We supply veterinary teams who fit cats and small dogs with a steel pin implanted in the tibia after losing a lower hind leg.
We need the replacement: a passive lower hind leg with a paw that gives at the hock and carries the animal from that pin to the floor.

1. About 50 a year, each fitted to one animal of 2 to 5 kg. The spring feel must suit the animal's weight without a new design.
2. The pin is 6 mm in diameter, fit g6, with 16 mm free to hold. It has a flat facing the rear, 2.5 mm from the axis. Its top leans 24 degrees toward the toes. The paw must neither turn nor slip on it, and a vet must be able to fit and remove it with a hand key.
3. Match the reference animal's sound leg: hock 67 mm over the floor and on the pin's axis, middle of the tread 26 mm ahead of the hock, top of the mount 100 mm over the floor, within 1 mm.
4. At most 60 mm long, 35 mm wide and 60 g.
5. For a 5 kg animal, one leg carries 10 N standing and 30 N running, at one to three strides a second. A sharp turn puts 25 N sideways on the tread. Pushing off puts 50 N on the toe tips. A bad landing of 100 N on the tread must not break it.
6. It may sag at most 3 mm in standing, should give 5 to 12 degrees in running, and must swing back by itself when lifted.
7. It is used indoors and in the garden, in rain and grit, and is washed. No sharp edges toward the animal.
8. The tread must be changeable by hand in the clinic. Anything else that wears must be replaceable without scrapping the main structure.
9. A middle-priced product: cost matters, but fit and safety come first.

The designer's answer:

**What the hock has to carry**

1. **The lever grows as the paw gives.** The tread lies 26 mm ahead of the hock and 67 mm below it. With the leg above held still, the lever at 8 degrees is 26 cos 8 + 67 sin 8 = 35 mm, so running needs 30 × 35 = 1.05 N m. At 15 degrees it is 42 mm, and a 100 N landing makes 4.2 N m.

2. **A turn twists the pin.** The tread lies 51 mm from the pin's axis, so 25 N sideways gives 25 × 51 = 1.3 N m of twist. It also bends the hock sideways by about 1.3 N m.

**Where the give comes from**

3. **An elastic core joins two rigid links.** Two alternatives lose.
   - A one-piece PETG leg with a leaf at the hock, even 35 mm wide and 30 mm long, as much as the pin leaves round the hock, would have to be 3.4 mm thick to give 8 degrees in running. With no stop, a landing would take it past 4,200 / (35 × 3.4² / 6) = 62 MPa, against the 35 MPa that our prints bear along their layers. A tired leaf would also scrap the whole leg.
   - A steel torsion spring needs a pivot and bearings that live in grit. Its legs, 8 mm from the axis, would press 1,750 / 8 = 220 N each into plastic over a wire's width.

   A TPU core is spring, pivot and return in one piece.

4. **Eight lobes drive the core.** It passes through cheek, tongue and cheek. Its lobes are 0.05 mm a side larger than the holes, so the hock has no backlash. In running each lobe takes 1,050 / 5.7 / 8 = 23 N in the tongue, about 4 MPa on its flank.

5. **Two waists set the rate.** The core twists at the two gaps of the fork, where it is turned to 10.2 mm around a 4 mm bore. Taken as plain 3 mm necks with a shear modulus of 19 MPa, both give 2 × 19 × 1,037 / 3 = 13,100 N mm/rad, or 0.23 N m a degree. The lobes yield in series with them, which brings the estimate to 0.14. Other animals get other waists in the same prints: 7.6 mm at 2 kg, 8.6 at 3 kg and 9.4 at 4 kg.

6. **Plastic stops spare the core.** A lug on the tongue meets the heel after 15 degrees of flexion and a step in the fork's floor after 10 of extension, with half a degree of play at each. At 100 N the core holds 1.75 N m, and the lug takes (4.24 − 1.75) / 0.01135 = 220 N. Toe push-off at 50 N loads it less.

**Keeping the paw upright**

7. **The fork guides the tongue.** The tongue is 8.5 mm thick in a slot of 8.8, between cheeks 5.7 mm thick. The 0.15 mm gaps let the paw tilt by 0.9 degrees, 1 mm at the tread. Across the core's hole two rings remain, 7.7 mm wide together, so a turn bends them to 1,300 / (7.7 × 8.5² / 6) = 14 MPa. Local peaks in tongue and fork are estimated at up to 26 MPa, still to be tested.

**Holding a steel pin with a plastic leg**

8. **Steel takes the screws' force.** An M3 set screw at 0.3 N m presses with 0.3 / (0.2 × 0.003) = 500 N. Threads in the 4.3 mm plastic neck would bear 500 / (π × 3 × 4.3 × 0.5) = 25 MPa for months and creep loose. A solid steel collar would weigh 25 g, a large part of the 60 g. So a thin collar outside the neck and a thin sleeve inside it, about 12 g together, are tapped in one pass. Each screw has 2.9 mm of full thread in them and clears the plastic.

9. **The flat carries the twist.** Two screws at 90 degrees press the pin to the wall with 707 N, so friction at 0.1 holds 0.1 × 1,707 = 170 N along the pin, enough for a landing. Against twist it holds only 170 × 3 mm = 0.5 N m of the 1.3. The bore therefore has the pin's flat, and one screw bears on it. The sleeve's own flat and epoxy pass the twist on; the bond sees about 0.8 MPa.

**A tread that comes off by hand**

10. **The sole slides on from the heel.** Glue would have to be cut at each change. A dovetail 2.5 mm high holds the sole up and sideways, and two 0.8 mm barbs stop it sliding back. Four air cells let the outer toes bend down to release them.

**Making, at 50 fitted pieces a year**

No mould pays at this number.

- Body: PETG, printed on its back. Layers run along shank, cheeks and heel, and the running faces, cap seats and sole slot stay clear of supports. The instep's edges, drawn sharp, are rounded by hand to 0.5 mm.
- Upper piece: PETG, printed on its side, so that layers run round the tongue's ring and on into the neck. Neck, channel and the supported running face are skimmed on the mill.
- Core: TPU 98A rod, drilled, milled to its lobes, then turned to its waists.
- Sole: TPU 98A plate, milled.
- Caps, two: PETG, printed on the bonded face.
- Bushings: stainless steel 316, turned, cross-drilled and tapped as a pair. The inner one is broached last, which clears the bore of burrs.
- Bought: two ISO 4026 M3 × 8 stainless set screws. There are no cables or hoses.

**Assembly and service**

1. Plug the pin bore with PTFE and bed the inner bushing in epoxy; its flat clocks it.
2. Bed the outer bushing, its notch on the neck's rib. Run waxed dummy screws through both threads while the epoxy cures.
3. Remove dummies and plug, chase the threads, wash the bore and try it with a gauge pin.
4. Rub the tongue with dry PTFE lubricant, slide it into the fork and push in the core, wet with alcohol. One lobe wrong is 45 degrees wrong.
5. Bond the caps with three drops each, pry slots down.
6. Slide on the sole until the barbs catch.
7. Start the set screws dry. The vet adds thread locker and tightens them on the pin.

To change a core, break the caps' bond at the pry slots.

**Check against the brief**

The model that follows still lacks the changes named under 5, 7 and 8, and must not be released without them.

1. Animals of 2 to 5 kg: no new design is needed, only other waists on the core. The feel is to be tested: each core's torque must be measured, because the modulus is assumed; waists that are too stiff are skimmed.
2. Pin: hand key met. The sliding fit, flat included, is to be tried on each bore with the gauge pin. Hold against slipping: sufficient by calculation, 170 N against a landing's 100 cos 24 = 91 N, to be tested. Hold against turning: not shown, since the epoxy's strength on PETG, wet and aged, has yet to be measured against the bond's 0.8 MPa.
3. Stance: met unloaded, with the hock at 67 mm, the tread 26 mm ahead and the top at 99.7 mm. Standing lowers the mount by the sag under 6.
4. Size: met at about 55 mm long and 31 mm wide. Mass: estimated at 48 g, to be weighed.
5. Loads:
   - Standing and running: estimated within the stops; the core's rate and life are to be tested.
   - Turn: estimated margin 1.35, to be tested. That is for a single load, but turns recur: the prints' fatigue strength must be measured, and tongue and fork sized to it.
   - Toe push-off: below the landing case at the stop, with (2.69 − 1.75) / 0.01135 = 83 N on the lug against 220, to be tested. It recurs as well, so the lug must also be sized for fatigue.
   - 100 N landing: missed. The peak at the lug's root is estimated at 33 MPa against 35, so this is the limit of these prints. A margin of 1.06 is too thin for a leg that may drop its animal: lug, tongue and fork must be wider, which also lifts the turn's 1.35. How much has to be worked out from broken test prints; it costs a longer core and some of the 12 g left.
6. Give: about 1 mm of sag standing and 8 degrees running, both estimates to be tested, as is the core's return against the tongue's friction.
7. Environment: the materials take cool water. The caps are PETG like the body, since hot washing would soften PLA from about 55 °C, and PETG only from about 75. The core's ends are covered but not sealed, and the two unused screw holes stay open to dirt until they get plugs, which the model lacks. The collar's edges, next to the animal, are broken, and those of the body's instep, which come sharp from the printer, are rounded by hand. Grit in the 0.15 mm gaps and grip of the plain tread on wet floors are to be tested.
8. Service: met for the core, missed for the fork's and tongue's running faces, which when worn cost a new body or upper piece. Thin liners on both, changed with the core out, must take the rubbing; the fork needs room for them, and their material is to be tried in grit. The hand force that frees the sole's barbs is to be tested. A core change costs a broken glue bond, the price of plain caps without screws.
9. Cost: not costed. Pieces, handwork and assembly must be priced at 50 a year before a middle price can be claimed.

design.py (build123d, millimetres) builds the pieces and their assembly, and ends with product, the parts list, where each made piece names the folder of its shop programs. Its other words: bodies: what moves as one, the first standing still; joins: how the copies of a body hold; joints: a tree, each at 0 in the pose drawn; lifted: off the floor for this move; stops: copies that meet at the end of a range; order: each copy with the way it comes from, and how far; show: about six seconds of the product at work; stands: false if it is held, hung or bolted down; mounted: what a wall, door or bench holds; flexes: a piece that bends as the hinge; part_of: the larger machine; carries: the load of its use; yearly: how many are made in a year; spec: the ratings, loads, sizes and flows of such a product.

FILE: design.py
"""A passive lower hind leg for a cat or small dog, with one elastic hock."""
import functools
import math

from build123d import *


# ---- Hock. X points to the toes, Y across the paw; the implant pin leans toward the toes.
HOCK_Z = 67
PIN_LEAN = 24
FLEXION, EXTENSION = 15, 10  # travel until the tongue's lug meets the heel, and the step in the fork's floor
STOP_PLAY = 0.5  # degrees more at each stop, for the prints' scatter
RUN_GAP = 0.4  # between the tongue's rim and its seat
SIDE_GAP = 0.15  # between the tongue's running faces and the cheeks, which keep the paw from rocking sideways

LOBES = 8
LOBE_TIP_D, LOBE_ROOT_D, LOBE_TIP_R = 12.4, 10.4, 1.15  # of the holes
LOBE_TURN = 14  # from the pin's line toward the heel, so that a sharp turn bends each cheek's ring between two lobes
MOUTH_D, MOUTH_L, MOUTH_CONE = 12.8, 0.5, 120  # every hole begins round, and a cone leads into its lobes: they notch no face, and no edge meets the twisting core
CORE_GRIP, CORE_END_PLAY = 0.05, 0.3  # a side; the grip leaves the hock no backlash
CORE_BORE_D, CORE_CHAMFER = 4, 0.6  # the bore lets the lobes give, so that their grip doesn't burst the rings
CORES = {  # the animal's kg: Shore hardness, waist; each gives way by about 8 degrees in running
    2: ("98A", 7.6), 3: ("98A", 8.6), 4: ("98A", 9.4), 5: ("98A", 10.2),
    6: ("60D", 9.4), 7: ("60D", 9.9), 8: ("60D", 10.2),
}
ANIMAL_KG = 5  # the most that these prints are meant for, but a 100 N landing needs lug, tongue and fork wider even here; a heavier animal's paw needs them wider still
CORE_SHORE, WAIST_D = CORES[ANIMAL_KG]
WAIST_L = 3  # a half-round groove

# ---- Caps
CAP_D, CAP_T, CAP_EDGE_R = 17.6, 3, 1.2
CAP_SPIGOT_D, CAP_SPIGOT_L = 16, 0.4
DISH_D, DISH_FLOOR_D, DISH_DEPTH, DISH_R = 12.8, 8.2, 0.9, 8
CAP_SEAT_Y, CAP_SEAT_GAP, GLUE_GAP = 9.6, 0.2, 0.1  # floor of the locating recess, the room round the spigot and under it
PRY_W, PRY_DEPTH = 4, 1.8  # slot under the rim, facing down, where a blade breaks the bond to change the core

# ---- Skin of body and sole. Half outlines from rear to front, in per cent of a row's length and half width.
PAD = [(0, 0), (0, 55), (2, 96), (19, 95), (42, 99), (62, 108), (77, 111), (88, 98), (96, 73), (94, 56), (100, 42), (101, 24), (99, 10), (96, 0)]
PAW = [(0, 0), (0, 55), (2, 96), (19, 95), (42, 99), (62, 108), (77, 111), (88, 97), (95, 72), (96, 58), (99, 42), (101, 24), (99, 10), (96, 0)]
SHANK = [(0, 0), (0, 50), (4, 88), (20, 102), (42, 105), (62, 105), (80, 103), (93, 99), (100, 85), (100, 65), (100, 45), (100, 28), (100, 13), (100, 0)]
HEAD = [(0, 0), (0, 42), (6, 74), (18, 95), (36, 100), (60, 100), (80, 100), (94, 99), (100, 90), (100, 65), (100, 45), (100, 28), (100, 13), (100, 0)]
SOLE_T = 10
# Rows: z, rear x, front x, half width at the rear, half width at the front, outline (-1 pad with its toe grooves, 0 paw, 1 shank, 2 head)
SEAM_ROW = (SOLE_T, 8.4, 41, 4.6, 17.1, 0)
SOLE_ROWS = [
    (0, 14, 37.8, 2.7, 12.6, -1),
    (2, 11.8, 39.7, 3.7, 14.5, -0.9),
    (4.5, 10.2, 40.9, 4.4, 16, -0.7),
    (6.5, 9.7, 41.2, 4.6, 16.7, -0.4),
    (7.8, 9.5, 41.2, 4.5, 16.9, -0.2),  # the crease over the heel's pad
    SEAM_ROW,
]
BODY_ROWS = [
    SEAM_ROW,
    (14, 7.1, 40.7, 4.5, 17.3, 0),
    (21, 4.7, 37, 4.8, 13.3, 0.2),
    (29, 2.1, 27, 5.3, 9.1, 0.7),
    (36, -0.1, 20.2, 5.6, 8, 1),
    (41, -1.6, 17.2, 6.1, 7.9, 1),
    (48, -3.6, 14.8, 7.1, 8.2, 1),
    (54, -5.7, 13.1, 8.9, 8.8, 1.1),
    (59, -8.6, 11.9, 10.1, 9.7, 1.4),
    (64, -12.7, 11.1, 9.8, 10.5, 1.9),
    (68, -13.3, 10.8, 9.4, 10.7, 2),
    (72, -12.5, 9.6, 8.8, 10.3, 2),
    (75, -10.1, 6.4, 7.2, 9.2, 2),
    (76.6, -3.6, 3, 6.8, 8, 2),
]

HEAD_R, HEAD_W = 10.3, 20.2
BOSS_R, BOSS_EDGE_R = 10.5, 0.5
HEEL_SLOPE = 11  # of the head's top, toward the rear
CREASE = (16.8, 40.6)
SHIN = [(11.4, 60.5), (13, 53.5), CREASE]  # the flat front, x and z
SHIN_TANGENT = 6  # where it leaves the head, degrees above the hock
INSTEP = [CREASE, (17.2, 33), (18.5, 26.4), (22, 20.7), (27.4, 16.3), (33.3, 14.2), (43, 13.6)]
FRONT_LIP_Z = 63.4  # floor of the slot on the front, low enough to clear the tongue and leave a lip that prints, with round corners that don't crack
FORK_R = 1.2  # wherever a cheek meets the slot's floor or the heel
WINDOW_Z = 55.2  # sill of the opening under the heel, where the lug swings
WINDOW_R, STOP_CHAMFER = 1.4, 0.7  # the window's corners beside the heel's stop face, and that face's inner edge, which clears the lug's root
STOP_LEAN = 6  # that face falls away outward, so that the lug bears near its root
FORK_CHAMFER, FORK_CHAMFER_AT = 0.7, 62  # on the cheeks' inner edges, deepest at this angle above the toes' way
FORK_CHAMFER_SHIFT, FORK_CHAMFER_ARC = 2.5, 96  # its centre lies off the hock, so that it runs out at both ends

# ---- Sole key: a solid dovetail that slides in from the heel, until two barbs under the toes catch in the body
KEY_NECK, KEY_H, KEY_FLANK, KEY_NOSE_X = 4.4, 2.5, 60, 32  # width on the seam, height, angle of the flanks, centre of the round nose
KEY_GRIP, KEY_HEADROOM = 0.1, 0.2  # a side, and over key and barbs
BARB_X, BARB_Y, BARB_L, BARB_W, BARB_H, BARB_LAND = 31, 10.5, 4, 4, 0.8, 0.5  # square behind, a ramp in front
BARB_PLAY = 0.3  # at each end of its recess, so that it drops in as the key's nose seats
CELLS = [(26, 6.6), (36, 6)]
CELL_D, CELL_FLOOR = 4, 3.5

# ---- Upper piece, along the pin from the hock
TOP = 31
BARREL_D = 21.2
TONGUE_T, TONGUE_D = 8.5, 20.5
TONGUE_ROOT_R = 1  # where each running face rises into the flare
LUG_R, LUG_T, LUG_EDGE_R = 12.5, 8, 0.8  # the stop lug on the tongue's rim
LUG_ROOT_R, LUG_SINK, LUG_RUN_OUT = 1.3, 0.1, 15  # the round at the root of its flexion face runs out just under the rim, over so many degrees
LUG_REAR, LUG_FRONT = -35, 7  # its two stop faces, in degrees from the pin's line toward the toes
TONGUE_BLANK_T, TONGUE_FULLNESS = 9.2, 9  # before its two running faces are flattened
# Rows of the flare: height, length, thickness, fullness (2 an ellipse, 9 nearly square)
FLARE_ROWS = [
    (0, TONGUE_D, TONGUE_BLANK_T, TONGUE_FULLNESS),
    (0.5, TONGUE_D, TONGUE_BLANK_T, TONGUE_FULLNESS),
    (2, 20.1, TONGUE_BLANK_T, TONGUE_FULLNESS),
    (4, 19, TONGUE_BLANK_T, TONGUE_FULLNESS),
    (6, 18.7, 9.4, 6),
    (8, 18.7, 9.9, 3.6),
    (10, 19, 12.5, 2.6),
    (12, 20.4, 18, 2.2),
    (13.1, 21.1, 20.7, 2),
    (13.9, 21.5, 21.5, 2),
    (14.8, 21.8, 21.8, 2),
]

# ---- Bushings and screws
COLLAR_D, COLLAR_H, COLLAR_CHAMFER = 22.5, 8.4, 0.5
COLLAR_BORE_D = 18
COLLAR_SEAT = 1.3  # 45 degree seat between neck and barrel
NOTCH_D, NOTCH_AT, NOTCH_ANGLE, NOTCH_L = 3, 8.7, 135, 3.5  # in the collar's seat end; a rib on the neck lies in it and lines up the holes
PIN_D, PIN_MOUTH_D = 6, 7  # H7, made to suit the implant: here a 6 mm pin of fit g6
PIN_FLAT = 2.5  # from the axis to the pin's flat, which faces the rear; the bore has the same flat, and it carries the paw's twist
LINER_HEAD_D = 9  # the inner bushing
LINER_D, LINER_L, LINER_HEAD_L = 8, 16, 8  # its shank, under a 45 degree shoulder
LINER_FLAT, LINER_FLAT_L = 3.4, 8  # from the axis to the shank's flat, which lines up the holes and passes the twist to the channel
CHANNEL_DEPTH = 17  # the sump under the bushing holds more epoxy than its whole bond line
EDGE_BREAK = 0.3
BOND_GAP = 0.1  # a side: both bushings slip onto their seats and are bedded in epoxy
SCREW_D, SCREW_PITCH, SCREW_L, SCREW_KEY, SCREW_SOCKET = 3, 0.5, 8, 1.5, 2  # ISO 4026 M3x8
SCREW_HOLES, SCREW_CSK_D = 4, 3.5  # tapped through both bushings in one pass, so that each screw has 2.9 mm of full thread in steel
PASSAGE_D = 3.4  # the screws clear the neck, so no plastic clamps the pin
SCREW_DROP = COLLAR_H / 2  # under the top face
SCREW_ANGLES = [k * 360 / SCREW_HOLES for k in range(SCREW_HOLES)]
FITTED_SCREWS = {SCREW_ANGLES[1]: PIN_D / 2, SCREW_ANGLES[2]: PIN_FLAT}  # the usual two and where their tips bear: at the left, and on the flat

SLOT_W = TONGUE_T + 2 * SIDE_GAP
CHEEK_ROOM_R = HEAD_R + TONGUE_ROOT_R
CAP_Y = CAP_SEAT_Y + GLUE_GAP
CORE_L = 2 * (CAP_Y - CORE_END_PLAY)
WAIST_AT = (TONGUE_T + SIDE_GAP) / 2
TREAD = [(SOLE_ROWS[0][1] + SOLE_ROWS[0][2]) / 2, 0, 0]
TOES = [SOLE_ROWS[0][2], 0, 0]
PIN = Location((0, 0, HOCK_Z), (0, PIN_LEAN, 0))
HOCK_SIDE = Plane(origin=(0, 0, HOCK_Z), x_dir=(1, 0, 0), z_dir=(0, -1, 0))


def polar(radius, degrees):
    return radius * math.cos(math.radians(degrees)), radius * math.sin(math.radians(degrees))


def faired(rows, count, sizes=2):
    """Rows at even steps along smooth curves that pass through the given ones without overshoot; the first sizes set the steps."""
    steps = [math.dist(a[:sizes], b[:sizes]) for a, b in zip(rows, rows[1:])]
    rates = [[(v - u) / step for u, v in zip(a, b)] for a, b, step in zip(rows, rows[1:], steps)]
    inner = [[2 * p * q / (p + q) if p * q > 0 else 0 for p, q in zip(a, b)] for a, b in zip(rates, rates[1:])]
    slopes, result = [rates[0], *inner, rates[-1]], []
    for i in range(count):
        run, k = i * sum(steps) / (count - 1), 0
        while k < len(steps) - 1 and run > steps[k]:
            run, k = run - steps[k], k + 1
        t, step = run / steps[k], steps[k]
        result.append([
            (1 + 2 * t) * (1 - t) ** 2 * a + t * (1 - t) ** 2 * step * p + t * t * (3 - 2 * t) * b + t * t * (t - 1) * step * q
            for a, b, p, q in zip(rows[k], rows[k + 1], slopes[k], slopes[k + 1])
        ])
    return result


def skin_section(z, rear, front, rear_half, front_half, outline):
    """A level section of the skin, symmetric about Y = 0."""
    lower = min(math.floor(outline), 1)
    first, second, share = *(PAD, PAW, SHANK, HEAD)[lower + 1:lower + 3], outline - lower
    left = []
    for a, b in zip(first, second):
        along, across = ((u + (v - u) * share) / 100 for u, v in zip(a, b))
        left.append(Vector(rear + (front - rear) * along, across * (rear_half + (front_half - rear_half) * along), z))
    right = [Vector(p.X, -p.Y, z) for p in left[-2:0:-1]]
    poles = right[-1:] + left + right[:-1]
    return Face(Wire([Edge.make_bspline(poles, range(len(poles) + 1), 3, periodic=True)]))


def flare_section(height, length, thickness, fullness):
    """A section of the upper piece across the pin, between an ellipse and a rectangle."""
    points = []
    for k in range(48):
        x, y = polar(1, k * 360 / 48)
        reach = (abs(x) ** fullness + abs(y) ** fullness) ** (-1 / fullness)
        points.append((x * reach * length / 2, y * reach * thickness / 2, height))
    return Face(Wire([Edge.make_spline(points, periodic=True, parameters=list(range(len(points) + 1)))]))


@functools.cache
def lobed_outline(grow=0.0, turn=0.0):
    """Eight round lobes with round valleys between them; grow offsets the outline."""
    half, tip_centre, root = 180 / LOBES, LOBE_TIP_D / 2 - LOBE_TIP_R, LOBE_ROOT_D / 2
    x, y = polar(tip_centre, half)
    valley_r = ((root - x) ** 2 + y ** 2 - LOBE_TIP_R ** 2) / (2 * (LOBE_TIP_R - root + x))
    tip, valley = Vector(tip_centre, 0), Vector(polar(root + valley_r, half))
    flank = tip + (valley - tip).normalized() * (LOBE_TIP_R + grow)
    flank_r, flank_angle = flank.length, math.degrees(math.atan2(flank.Y, flank.X))
    with BuildSketch() as sketch:
        with BuildLine():
            for k in range(LOBES):
                at = turn + 2 * half * k
                ThreePointArc(polar(flank_r, at - flank_angle), polar(LOBE_TIP_D / 2 + grow, at), polar(flank_r, at + flank_angle))
                ThreePointArc(polar(flank_r, at + flank_angle), polar(root + grow, at + half), polar(flank_r, at + 2 * half - flank_angle))
        make_face()
    return sketch.sketch.face()


def lobed_hole(length, turn):
    """A hole for the core, along Z about its middle, with a round mouth at each end."""
    mouth, inside, half = MOUTH_D / 2, LOBE_ROOT_D / 2 - EDGE_BREAK, length / 2
    cone = (mouth - inside) / math.tan(math.radians(MOUTH_CONE / 2))
    with BuildPart() as hole:
        extrude(lobed_outline(0, turn), half, both=True)
        with BuildSketch(Plane.XZ):
            Polygon((inside, half), (inside, half - MOUTH_L - cone), (mouth, half - MOUTH_L), (mouth, half), align=None)
            mirror(about=Plane.XZ)
        revolve(axis=Axis.Z)
    return hole.part


def dovetail(neck, height):
    """The sole's key or its slot, on the seam, from behind the heel to the round nose."""
    with BuildPart() as key:
        with BuildSketch(Plane.XY.offset(SOLE_T)):
            SlotCenterPoint((KEY_NOSE_X / 2, 0), (KEY_NOSE_X, 0), neck)
        extrude(amount=height, taper=KEY_FLANK - 90)
    return key.part


def make_body():
    with BuildPart() as body:
        # Foot, shank and heel
        loft([skin_section(*row) for row in faired(BODY_ROWS, 40)])
        # Flat cheeks, and the boss round the hock
        with BuildSketch(HOCK_SIDE.offset(HEAD_W / 2), HOCK_SIDE.offset(-HEAD_W / 2 - CAP_T)):
            Circle(2 * HEAD_R)
        extrude(amount=CAP_T, mode=Mode.SUBTRACT)
        with BuildPart(HOCK_SIDE) as boss:
            Cylinder(BOSS_R, HEAD_W)
            fillet(boss.edges().filter_by(GeomType.CIRCLE), BOSS_EDGE_R)
        # Round of the head, flat shin and instep, whose edges are rounded by hand after printing
        with BuildSketch(Plane.XZ):
            with BuildLine():
                crown, leave = (Vector(0, HOCK_Z) + polar(HEAD_R, a) for a in (90 + HEEL_SLOPE, SHIN_TANGENT))
                heel, sky = crown + polar(HEAD_R, 180 + HEEL_SLOPE), HOCK_Z + 2 * HEAD_R
                head = RadiusArc(crown, leave, HEAD_R)
                Spline(leave, *SHIN, tangents=[head % 1, Vector(SHIN[-1]) - SHIN[-2]])
                Spline(*INSTEP)
                Polyline(INSTEP[-1], (INSTEP[-1][0], sky), (heel.X, sky), heel, crown)
            make_face()
        extrude(amount=HEAD_W, both=True, mode=Mode.SUBTRACT)
        # Fork: the tongue's round seat and its way in along the pin, and the front lip
        seat, reach, sill = TONGUE_D / 2 + RUN_GAP, LUG_R + RUN_GAP, WINDOW_Z - HOCK_Z
        with BuildPart(mode=Mode.SUBTRACT) as slot:
            with BuildSketch(HOCK_SIDE):
                Circle(seat)
                Rectangle(2 * seat, 2 * seat, rotation=-PIN_LEAN, align=(Align.CENTER, Align.MIN))
                with Locations((0, FRONT_LIP_Z - HOCK_Z)):
                    Rectangle(2 * seat, seat, align=Align.MIN)
            extrude(amount=SLOT_W / 2, both=True)
            fillet(slot.faces().filter_by(Axis.Y).edges(), FORK_R)
        # The lug's sweep between the stops, the chamfer on the heel's stop, and the window under the heel
        heel_stop = 270 - PIN_LEAN + LUG_REAR - FLEXION - STOP_PLAY
        floor_stop = 270 - PIN_LEAN + LUG_FRONT + EXTENSION + STOP_PLAY
        with BuildSketch(HOCK_SIDE):
            with BuildLine():
                swing = CenterArc((0, 0), reach, heel_stop + FLEXION, floor_stop - heel_stop - FLEXION)
                Polyline(swing @ 1, (0, 0), swing @ 0)
            make_face()
        extrude(amount=SLOT_W / 2, both=True, mode=Mode.SUBTRACT)
        corner, inward = HOCK_SIDE.from_local_coords(polar(seat + STOP_CHAMFER, heel_stop)), HOCK_SIDE.from_local_coords(polar(1, heel_stop + 135)) - HOCK_SIDE.origin
        with BuildSketch(Plane(origin=corner, x_dir=(0, 1, 0), y_dir=inward)):
            RectangleRounded(SLOT_W, 3 * WINDOW_R, WINDOW_R, align=(Align.CENTER, Align.MIN))
        extrude(amount=4 * STOP_CHAMFER, both=True, mode=Mode.SUBTRACT)
        with BuildPart(mode=Mode.SUBTRACT) as window:
            with BuildSketch(HOCK_SIDE):
                bearing, face = Vector(polar(seat + STOP_CHAMFER, heel_stop)), Vector(polar(seat, heel_stop - STOP_LEAN))
                Polygon(bearing - face, bearing + face, (-2 * seat, sill), (-reach / 4, sill), align=None)
            extrude(amount=SLOT_W / 2, both=True)
            fillet(window.edges().group_by(SortBy.LENGTH)[-1], WINDOW_R)
        # Lead-in on the cheeks' inner edges
        centre = HOCK_SIDE.from_local_coords(polar(-FORK_CHAMFER_SHIFT, FORK_CHAMFER_AT))
        start = Plane(origin=centre, x_dir=HOCK_SIDE.from_local_coords(polar(1, FORK_CHAMFER_AT - FORK_CHAMFER_ARC / 2)) - HOCK_SIDE.origin, y_dir=(0, 1, 0))
        edge = HEAD_R + FORK_CHAMFER_SHIFT - FORK_CHAMFER
        with BuildSketch(start):
            Polygon((edge - SLOT_W / 2, 0), (edge + 2 * FORK_CHAMFER, -SLOT_W / 2 - 2 * FORK_CHAMFER), (edge + 2 * FORK_CHAMFER, SLOT_W / 2 + 2 * FORK_CHAMFER), align=None)
        revolve(axis=Axis(centre, HOCK_SIDE.z_dir), revolution_arc=FORK_CHAMFER_ARC, mode=Mode.SUBTRACT)
        # Lobed holes and cap seats
        cheek = CAP_SEAT_Y - SLOT_W / 2
        hole = lobed_hole(cheek, LOBE_TURN - PIN_LEAN)
        add([HOCK_SIDE.offset(side * (SLOT_W + cheek) / 2) * hole for side in (-1, 1)], mode=Mode.SUBTRACT)
        with BuildSketch(HOCK_SIDE.offset(CAP_SEAT_Y), HOCK_SIDE.offset(-CAP_SEAT_Y - CAP_T)):
            Circle(CAP_SPIGOT_D / 2 + CAP_SEAT_GAP)
        extrude(amount=CAP_T, mode=Mode.SUBTRACT)
        # Slot for the sole's key, and the recesses for its barbs
        add(dovetail(KEY_NECK - 2 * KEY_GRIP, KEY_H + KEY_HEADROOM), mode=Mode.SUBTRACT)
        with Locations(*[(BARB_X - BARB_PLAY, side * BARB_Y, SOLE_T) for side in (-1, 1)]):
            Box(BARB_L + 2 * BARB_PLAY, BARB_W + 2 * KEY_HEADROOM, BARB_H + KEY_HEADROOM, align=(Align.MIN, Align.CENTER, Align.MIN), mode=Mode.SUBTRACT)
    return body.part


def sole_sections(count):
    """The sole's skin, which runs on into the body's, so that the key's end lies flush with the heel."""
    return [skin_section(*row) for row in faired([*SOLE_ROWS, BODY_ROWS[1]], count)]


def make_sole():
    with BuildPart() as sole:
        loft(sole_sections(26))
        # Seam, with the dovetail key left standing on it
        with BuildPart(mode=Mode.SUBTRACT):
            with Locations((0, 0, SOLE_T)):
                Box(2 * KEY_NOSE_X, 2 * KEY_NOSE_X, SOLE_T, align=(Align.MIN, Align.CENTER, Align.MIN))
            add(dovetail(KEY_NECK, KEY_H), mode=Mode.SUBTRACT)
        # Barbs
        with BuildSketch(*[Plane.XZ.shift_origin((BARB_X, 0, SOLE_T)).offset(side * BARB_Y) for side in (-1, 1)]):
            Polygon((0, 0), (BARB_L, 0), (BARB_LAND, BARB_H), (0, BARB_H), align=None)
        extrude(amount=BARB_W / 2, both=True)
        # Air cells
        with Locations(*[(x, side * y, SOLE_T) for x, y in CELLS for side in (-1, 1)]):
            Cylinder(CELL_D / 2, SOLE_T - CELL_FLOOR, align=(Align.CENTER, Align.CENTER, Align.MAX), mode=Mode.SUBTRACT)
    return sole.part


def make_upper_piece():
    """Z is the pin's axis, the origin the hock."""
    with BuildPart() as upper:
        # The flare, running into the barrel, and the round end of the tongue
        loft([flare_section(*row) for row in faired(FLARE_ROWS, 36, 3)])
        rim = split(upper.faces().sort_by(Axis.Z)[0], Plane.YZ, mode=Mode.PRIVATE)
        revolve(rim.face(), Axis.Y, 180)
        step, neck = TOP - COLLAR_H, COLLAR_BORE_D / 2 - BOND_GAP
        extrude(upper.faces().sort_by(Axis.Z)[-1], step - FLARE_ROWS[-1][0])
        Cylinder(BARREL_D / 2, 2 * TOP, mode=Mode.INTERSECT)
        # Neck with the collar's seat
        with BuildSketch(Plane.XZ):
            Polygon((0, step), (COLLAR_BORE_D / 2 + COLLAR_SEAT, step), (neck, step + COLLAR_SEAT + BOND_GAP), (neck, TOP), (0, TOP), align=None)
        revolve(axis=Axis.Z)
        # Rib for the collar's notch, with a pointed lead-in
        with BuildPart(Location((*polar(NOTCH_AT, NOTCH_ANGLE), step))) as rib:
            Cylinder(NOTCH_D / 2 - BOND_GAP, NOTCH_L - EDGE_BREAK, align=(Align.CENTER, Align.CENTER, Align.MIN))
            chamfer(rib.edges().sort_by(Axis.Z)[-1], NOTCH_D / 2 - EDGE_BREAK)
        # Running faces, and room for the cheeks
        with BuildPart(mode=Mode.SUBTRACT) as rooms:
            with BuildSketch(Plane.XZ.offset(TONGUE_T / 2), Plane.XZ.offset(-TONGUE_T / 2 - BARREL_D / 2)):
                Circle(CHEEK_ROOM_R)
            extrude(amount=BARREL_D / 2)
            fillet(rooms.edges().filter_by(GeomType.CIRCLE), TONGUE_ROOT_R)
        # Stop lug, with a round root under its flexion face
        rear, front, foot = 270 + LUG_REAR, 270 + LUG_FRONT, TONGUE_D / 2 - LUG_SINK
        with BuildPart() as lug:
            with BuildSketch(Plane.XZ) as profile:
                with BuildLine():
                    crest = CenterArc((0, 0), LUG_R, rear, front - rear)
                    toe = CenterArc((0, 0), foot, rear - LUG_RUN_OUT, LUG_RUN_OUT)
                    Line(toe @ 1, crest @ 0)
                    Polyline(crest @ 1, (0, 0), toe @ 0)
                make_face()
                fillet(profile.vertices().sort_by_distance(toe @ 1)[0], LUG_ROOT_R)
            extrude(amount=LUG_T / 2, both=True)
            fillet(lug.edges().filter_by(Axis.Y, reverse=True).filter_by(lambda edge: edge.distance_to((0, 0, 0)) > foot / 2), LUG_EDGE_R)
        # Lobed hole
        add(Plane.XZ * lobed_hole(TONGUE_T, LOBE_TURN), mode=Mode.SUBTRACT)
        # Channel for the inner bushing
        head, shank, flat = (r + BOND_GAP for r in (LINER_HEAD_D / 2, LINER_D / 2, LINER_FLAT))
        shoulder, ramp, floor = TOP - LINER_HEAD_L + BOND_GAP, TOP - LINER_L + LINER_FLAT_L - EDGE_BREAK, TOP - CHANNEL_DEPTH
        with BuildPart(mode=Mode.SUBTRACT):
            with BuildSketch(Plane.XZ):
                Polygon((0, TOP), (head, TOP), (head, shoulder), (shank, shoulder - head + shank), (shank, floor), (0, floor), align=None)
            revolve(axis=Axis.Z)
            with BuildSketch(Plane.XZ):
                Polygon((-head - BOND_GAP, ramp + BOND_GAP), (-head - BOND_GAP, floor), (-flat, floor), (-flat, ramp - head + flat), align=None)
            extrude(amount=head, both=True, mode=Mode.SUBTRACT)
        # Passages for the screws
        with Locations(*radial_planes(TOP - SCREW_DROP, 0)):
            Cylinder(PASSAGE_D / 2, COLLAR_BORE_D, align=(Align.CENTER, Align.CENTER, Align.MIN), mode=Mode.SUBTRACT)
    return upper.part


def radial_planes(z, radius, angles=SCREW_ANGLES):
    """A plane for each screw position, looking outward."""
    return [Plane(origin=(*polar(radius, a), z), x_dir=(0, 0, 1), z_dir=(*polar(1, a), 0)) for a in angles]


def make_outer_bushing():
    """The top face is Z = 0."""
    outer, bore = COLLAR_D / 2, COLLAR_BORE_D / 2
    with BuildPart() as bushing:
        with BuildSketch(Plane.XZ):
            Polygon(
                (bore, 0), (outer - COLLAR_CHAMFER, 0), (outer, -COLLAR_CHAMFER), (outer, COLLAR_CHAMFER - COLLAR_H), (outer - COLLAR_CHAMFER, -COLLAR_H),
                (bore + COLLAR_SEAT, -COLLAR_H), (bore, COLLAR_SEAT - COLLAR_H), align=None)
        revolve(axis=Axis.Z)
        with Locations(*radial_planes(-SCREW_DROP, outer)):
            CounterSinkHole(SCREW_D / 2, SCREW_CSK_D / 2, outer - PIN_D / 2, 90)
        with Locations((*polar(NOTCH_AT, NOTCH_ANGLE), -COLLAR_H)):
            Cylinder(NOTCH_D / 2, NOTCH_L, align=(Align.CENTER, Align.CENTER, Align.MIN), mode=Mode.SUBTRACT)
    return bushing.part


def pin_outline():
    """The implant pin's section: round, with its flat toward the rear."""
    with BuildSketch() as sketch:
        Circle(PIN_D / 2)
        split(bisect_by=Plane.YZ.offset(-PIN_FLAT))
    return sketch.sketch.face()


def make_inner_bushing():
    """The top face is Z = 0."""
    head, shank, mouth = LINER_HEAD_D / 2, LINER_D / 2, PIN_MOUTH_D / 2
    with BuildPart() as bushing:
        with BuildSketch(Plane.XZ):
            Polygon(
                (0, -mouth), (mouth, 0), (head, 0), (head, -LINER_HEAD_L), (shank, -LINER_HEAD_L - head + shank),
                (shank, EDGE_BREAK - LINER_L), (shank - EDGE_BREAK, -LINER_L), (0, -LINER_L), align=None)
        revolve(axis=Axis.Z)
        extrude(pin_outline(), LINER_L, dir=(0, 0, -1), mode=Mode.SUBTRACT)
        with Locations((-LINER_FLAT, 0, -LINER_L)):
            Box(head, LINER_HEAD_D, LINER_FLAT_L, align=(Align.MAX, Align.CENTER, Align.MIN), mode=Mode.SUBTRACT)
        with Locations(*radial_planes(-SCREW_DROP, head)):
            Hole(SCREW_D / 2, head)
    return bushing.part


def make_core():
    """Along Z, about its middle."""
    half, tip = CORE_L / 2, LOBE_TIP_D / 2 + CORE_GRIP
    with BuildPart() as core:
        extrude(lobed_outline(CORE_GRIP), half, both=True)
        # Waist and lead-in, alike at both ends
        with BuildSketch(Plane.XZ):
            with Locations((WAIST_D / 2, WAIST_AT)):
                SlotOverall(LOBE_TIP_D, WAIST_L, align=(Align.MIN, Align.CENTER))
            Polygon((tip - CORE_CHAMFER, half), (tip + CORE_CHAMFER, half - 2 * CORE_CHAMFER), (tip + CORE_CHAMFER, half), align=None)
            mirror(about=Plane.XZ)
        revolve(axis=Axis.Z, mode=Mode.SUBTRACT)
        Hole(CORE_BORE_D / 2)
    return core.part


def make_cap():
    """The bonded face is Z = 0."""
    with BuildPart() as cap:
        with BuildSketch(Plane.XZ) as profile:
            with BuildLine():
                floor, brim = (DISH_FLOOR_D / 2, CAP_T - DISH_DEPTH), (DISH_D / 2, CAP_T)
                spigot, rim, lead_in = CAP_SPIGOT_D / 2, CAP_D / 2, CAP_SPIGOT_L / 2
                Polyline(
                    floor, (0, floor[1]), (0, 0), (spigot - lead_in, 0), (spigot, lead_in), (spigot, CAP_SPIGOT_L),
                    (rim, CAP_SPIGOT_L + rim - spigot), (rim, CAP_T), brim)
                RadiusArc(brim, floor, DISH_R)
            make_face()
            fillet(profile.vertices().group_by(Axis.X)[-1], CAP_EDGE_R)
        revolve(axis=Axis.Z)
        with Locations((0, PRY_DEPTH - rim, 0)):
            Box(PRY_W, PRY_DEPTH, CAP_SPIGOT_L + rim - spigot, align=(Align.CENTER, Align.MAX, Align.MIN), mode=Mode.SUBTRACT)
    return cap.part


def make_set_screw():
    with BuildPart() as screw:
        Cylinder(SCREW_D / 2, SCREW_L, align=(Align.CENTER, Align.CENTER, Align.MAX))
        chamfer(screw.edges().filter_by(GeomType.CIRCLE).sort_by(Axis.Z)[0], SCREW_PITCH)
        with BuildSketch():
            RegularPolygon(SCREW_KEY / 2, 6, major_radius=False)
        extrude(amount=-SCREW_SOCKET, mode=Mode.SUBTRACT)
    return screw.part


if __name__ == "__main__":
    cap, set_screw = make_cap(), make_set_screw()
    assembly = Compound(children=[
        PIN * make_upper_piece(),  # Upper piece-1
        PIN * Location((0, 0, TOP)) * make_outer_bushing(),  # Outer bushing-1
        PIN * Location((0, 0, TOP)) * make_inner_bushing(),  # Inner bushing-1
        *[PIN * radial_planes(TOP - SCREW_DROP, tip + SCREW_L, [angle])[0].location * set_screw for angle, tip in FITTED_SCREWS.items()],  # Set screw
        PIN * Location((0, 0, 0), (90, 0, LOBE_TURN)) * make_core(),  # Core-1
        Location() * make_body(),  # Body-1
        Location() * make_sole(),  # Sole-1
        Location((0, -CAP_Y, HOCK_Z), (90, 0, 0)) * cap,  # Cap-1
        Location((0, CAP_Y, HOCK_Z), (-90, 0, 180)) * cap,  # Cap-2
    ])

UP_THE_PIN = [math.sin(math.radians(PIN_LEAN)), 0, math.cos(math.radians(PIN_LEAN))]
SCREW_WAYS = [list((PIN * place.location).z_axis.direction) for place in radial_planes(0, 0, FITTED_SCREWS)]

product = {
    "name": "Robot leg lower paw",
    "yearly": 50,  # each one is fitted to one animal
    "part_of": "hind leg of a cat or small dog, on its implanted tibial pin",
    "stands": False,
    "mounted": ["Inner bushing-1"],
    "pieces": {
        "Body": {"folder": "body", "material": "PETG", "finish": "#e0600f plastic"},
        "Upper piece": {"folder": "upper_piece", "material": "PETG", "finish": "#dcd8cc plastic"},
        "Core": {"folder": "core", "material": "TPU", "finish": "#3c3e40 plastic"},
        "Sole": {"folder": "sole", "material": "TPU", "finish": "#3c3e40 plastic"},
        "Cap": {"folder": "cap", "material": "PETG", "finish": "#181c26 plastic"},
        "Outer bushing": {"folder": "outer_bushing", "material": "stainless steel 316", "finish": "stainless steel"},
        "Inner bushing": {"folder": "inner_bushing", "material": "stainless steel 316", "finish": "stainless steel"},
        "Set screw": {"bought": "ISO4026 M3x8", "material": "stainless steel 316", "finish": "stainless steel"},
    },
    "bodies": {
        "tibia": ["Upper piece-1", "Outer bushing-1", "Inner bushing-1", "Set screw-1", "Set screw-2", "Core-1"],
        "paw": ["Body-1", "Sole-1", "Cap-1", "Cap-2"],
    },
    "joins": [
        # Bedded in epoxy, with bore and threads plugged. Shoulders bear the weight; a sharp turn's 1.3 N m shears the inner bond at 0.8 MPa, and the flat and the screws, which pin all three together, back it up
        ["Inner bushing-1", "Upper piece-1", "glue"],
        ["Outer bushing-1", "Upper piece-1", "glue"],
        # The core's lobes carry the torque; its squeeze only takes up the play, and it is pushed in wet with alcohol
        ["Core-1", "Upper piece-1", "press"],
        ["Core-1", "Body-1", "press"],
        ["Sole-1", "Body-1", "snap"],  # the dovetail holds it up and sideways, the barbs against sliding back; the outer toes are bent down to change it
        # Three drops of cyanoacrylate round each spigot, clear of the core
        ["Cap-1", "Body-1", "glue"],
        ["Cap-2", "Body-1", "glue"],
    ],
    # No drive and no electrics: the animal's weight twists the core, 0.14 N m a degree at first and 1.75 N m at the stop, and the core swings the paw back.
    # That is for solid 98A rod, with a shear modulus of 19 MPa (60D: 29); each core's torque is measured, and the waists of one that is too stiff are skimmed.
    # With the tread 26 mm ahead of the hock, 10 N standing gives 2 degrees (1 mm of sag), and 30 N running 8 (20% of shear in the waists, 33% at the stop).
    # The lug meets the heel from 41 N on the tread or 32 N on the toes; at 100 N on the tread it bears 220 N.
    "joints": [
        {"name": "hock", "type": "hinge", "on": "tibia", "moves": "paw", "at": [0, 0, HOCK_Z], "axis": [0, -1, 0],
         "range": [-EXTENSION, FLEXION], "flexes": "Core-1", "lifted": True},
    ],
    "stops": [
        {"joint": "hock", "at": FLEXION, "between": ["Body-1", "Upper piece-1"]},
        {"joint": "hock", "at": -EXTENSION, "between": ["Body-1", "Upper piece-1"]},
    ],
    "order": [
        {"put": ["Upper piece-1"]},
        # The matched pair of bushings is bonded without the set screws. A PTFE plug fills the pin's bore from end to end, and while the epoxy is wet four waxed
        # dummy screws are run through both threads onto it, which close the holes and draw them into line. After the cure the dummies and the plug come out,
        # an M3 tap chases each hole through both bushings in one pass, and a gauge pin must slide to the bottom of the washed bore
        {"put": ["Inner bushing-1"], "from": UP_THE_PIN, "travel": 20},
        {"put": ["Outer bushing-1"], "from": UP_THE_PIN, "travel": 15},
        # The tongue's running faces are rubbed with dry PTFE lubricant first
        {"put": ["Body-1"], "from": [-v for v in UP_THE_PIN], "travel": 30},
        {"put": ["Core-1"], "from": [0, -1, 0], "travel": 25},
        {"put": ["Cap-1"], "from": [0, -1, 0], "travel": 10},
        {"put": ["Cap-2"], "from": [0, 1, 0], "travel": 10},
        {"put": ["Sole-1"], "from": [-1, 0, 0], "travel": 35},  # slid on wet with alcohol; dry, the key's grip holds it as well
        # The screws go in last, dry, into the cured and chased threads. The veterinarian puts plastic-safe
        # thread locker on their first turns and tightens them on the pin, to 0.3 N m
        {"put": ["Set screw-1"], "from": SCREW_WAYS[0], "travel": 12},
        {"put": ["Set screw-2"], "from": SCREW_WAYS[1], "travel": 12},
    ],
    "show": [
        {"move": {"hock": 8}, "seconds": 0.7},
        {"move": {"hock": -2}, "seconds": 0.6},
        {"move": {"hock": 10}, "seconds": 0.7},
        {"move": {"hock": -3}, "seconds": 0.6},
        {"move": {"hock": FLEXION}, "seconds": 1.2},
        {"move": {"hock": -5}, "seconds": 1.2},
        {"move": {"hock": 0}, "seconds": 1},
    ],
    "carries": [{"on": ["Sole-1"], "newtons": 30, "way": [0, 0, 1]}],  # a 5 kg animal running
    "spec": {
        "size": [None, None, 99.7],
        "grams": 48,
        "loads": [
            {"on": "Sole-1", "newtons": 100, "way": [0, 0, 1], "at": TREAD},  # twice the animal's weight on one leg
            {"on": "Sole-1", "newtons": 50, "way": [0, 0, 1], "at": TOES},  # its whole weight, pushing off
            {"on": "Sole-1", "newtons": 25, "way": [0, 1, 0], "at": TREAD},  # half its weight, in a sharp turn
        ],
    },
}
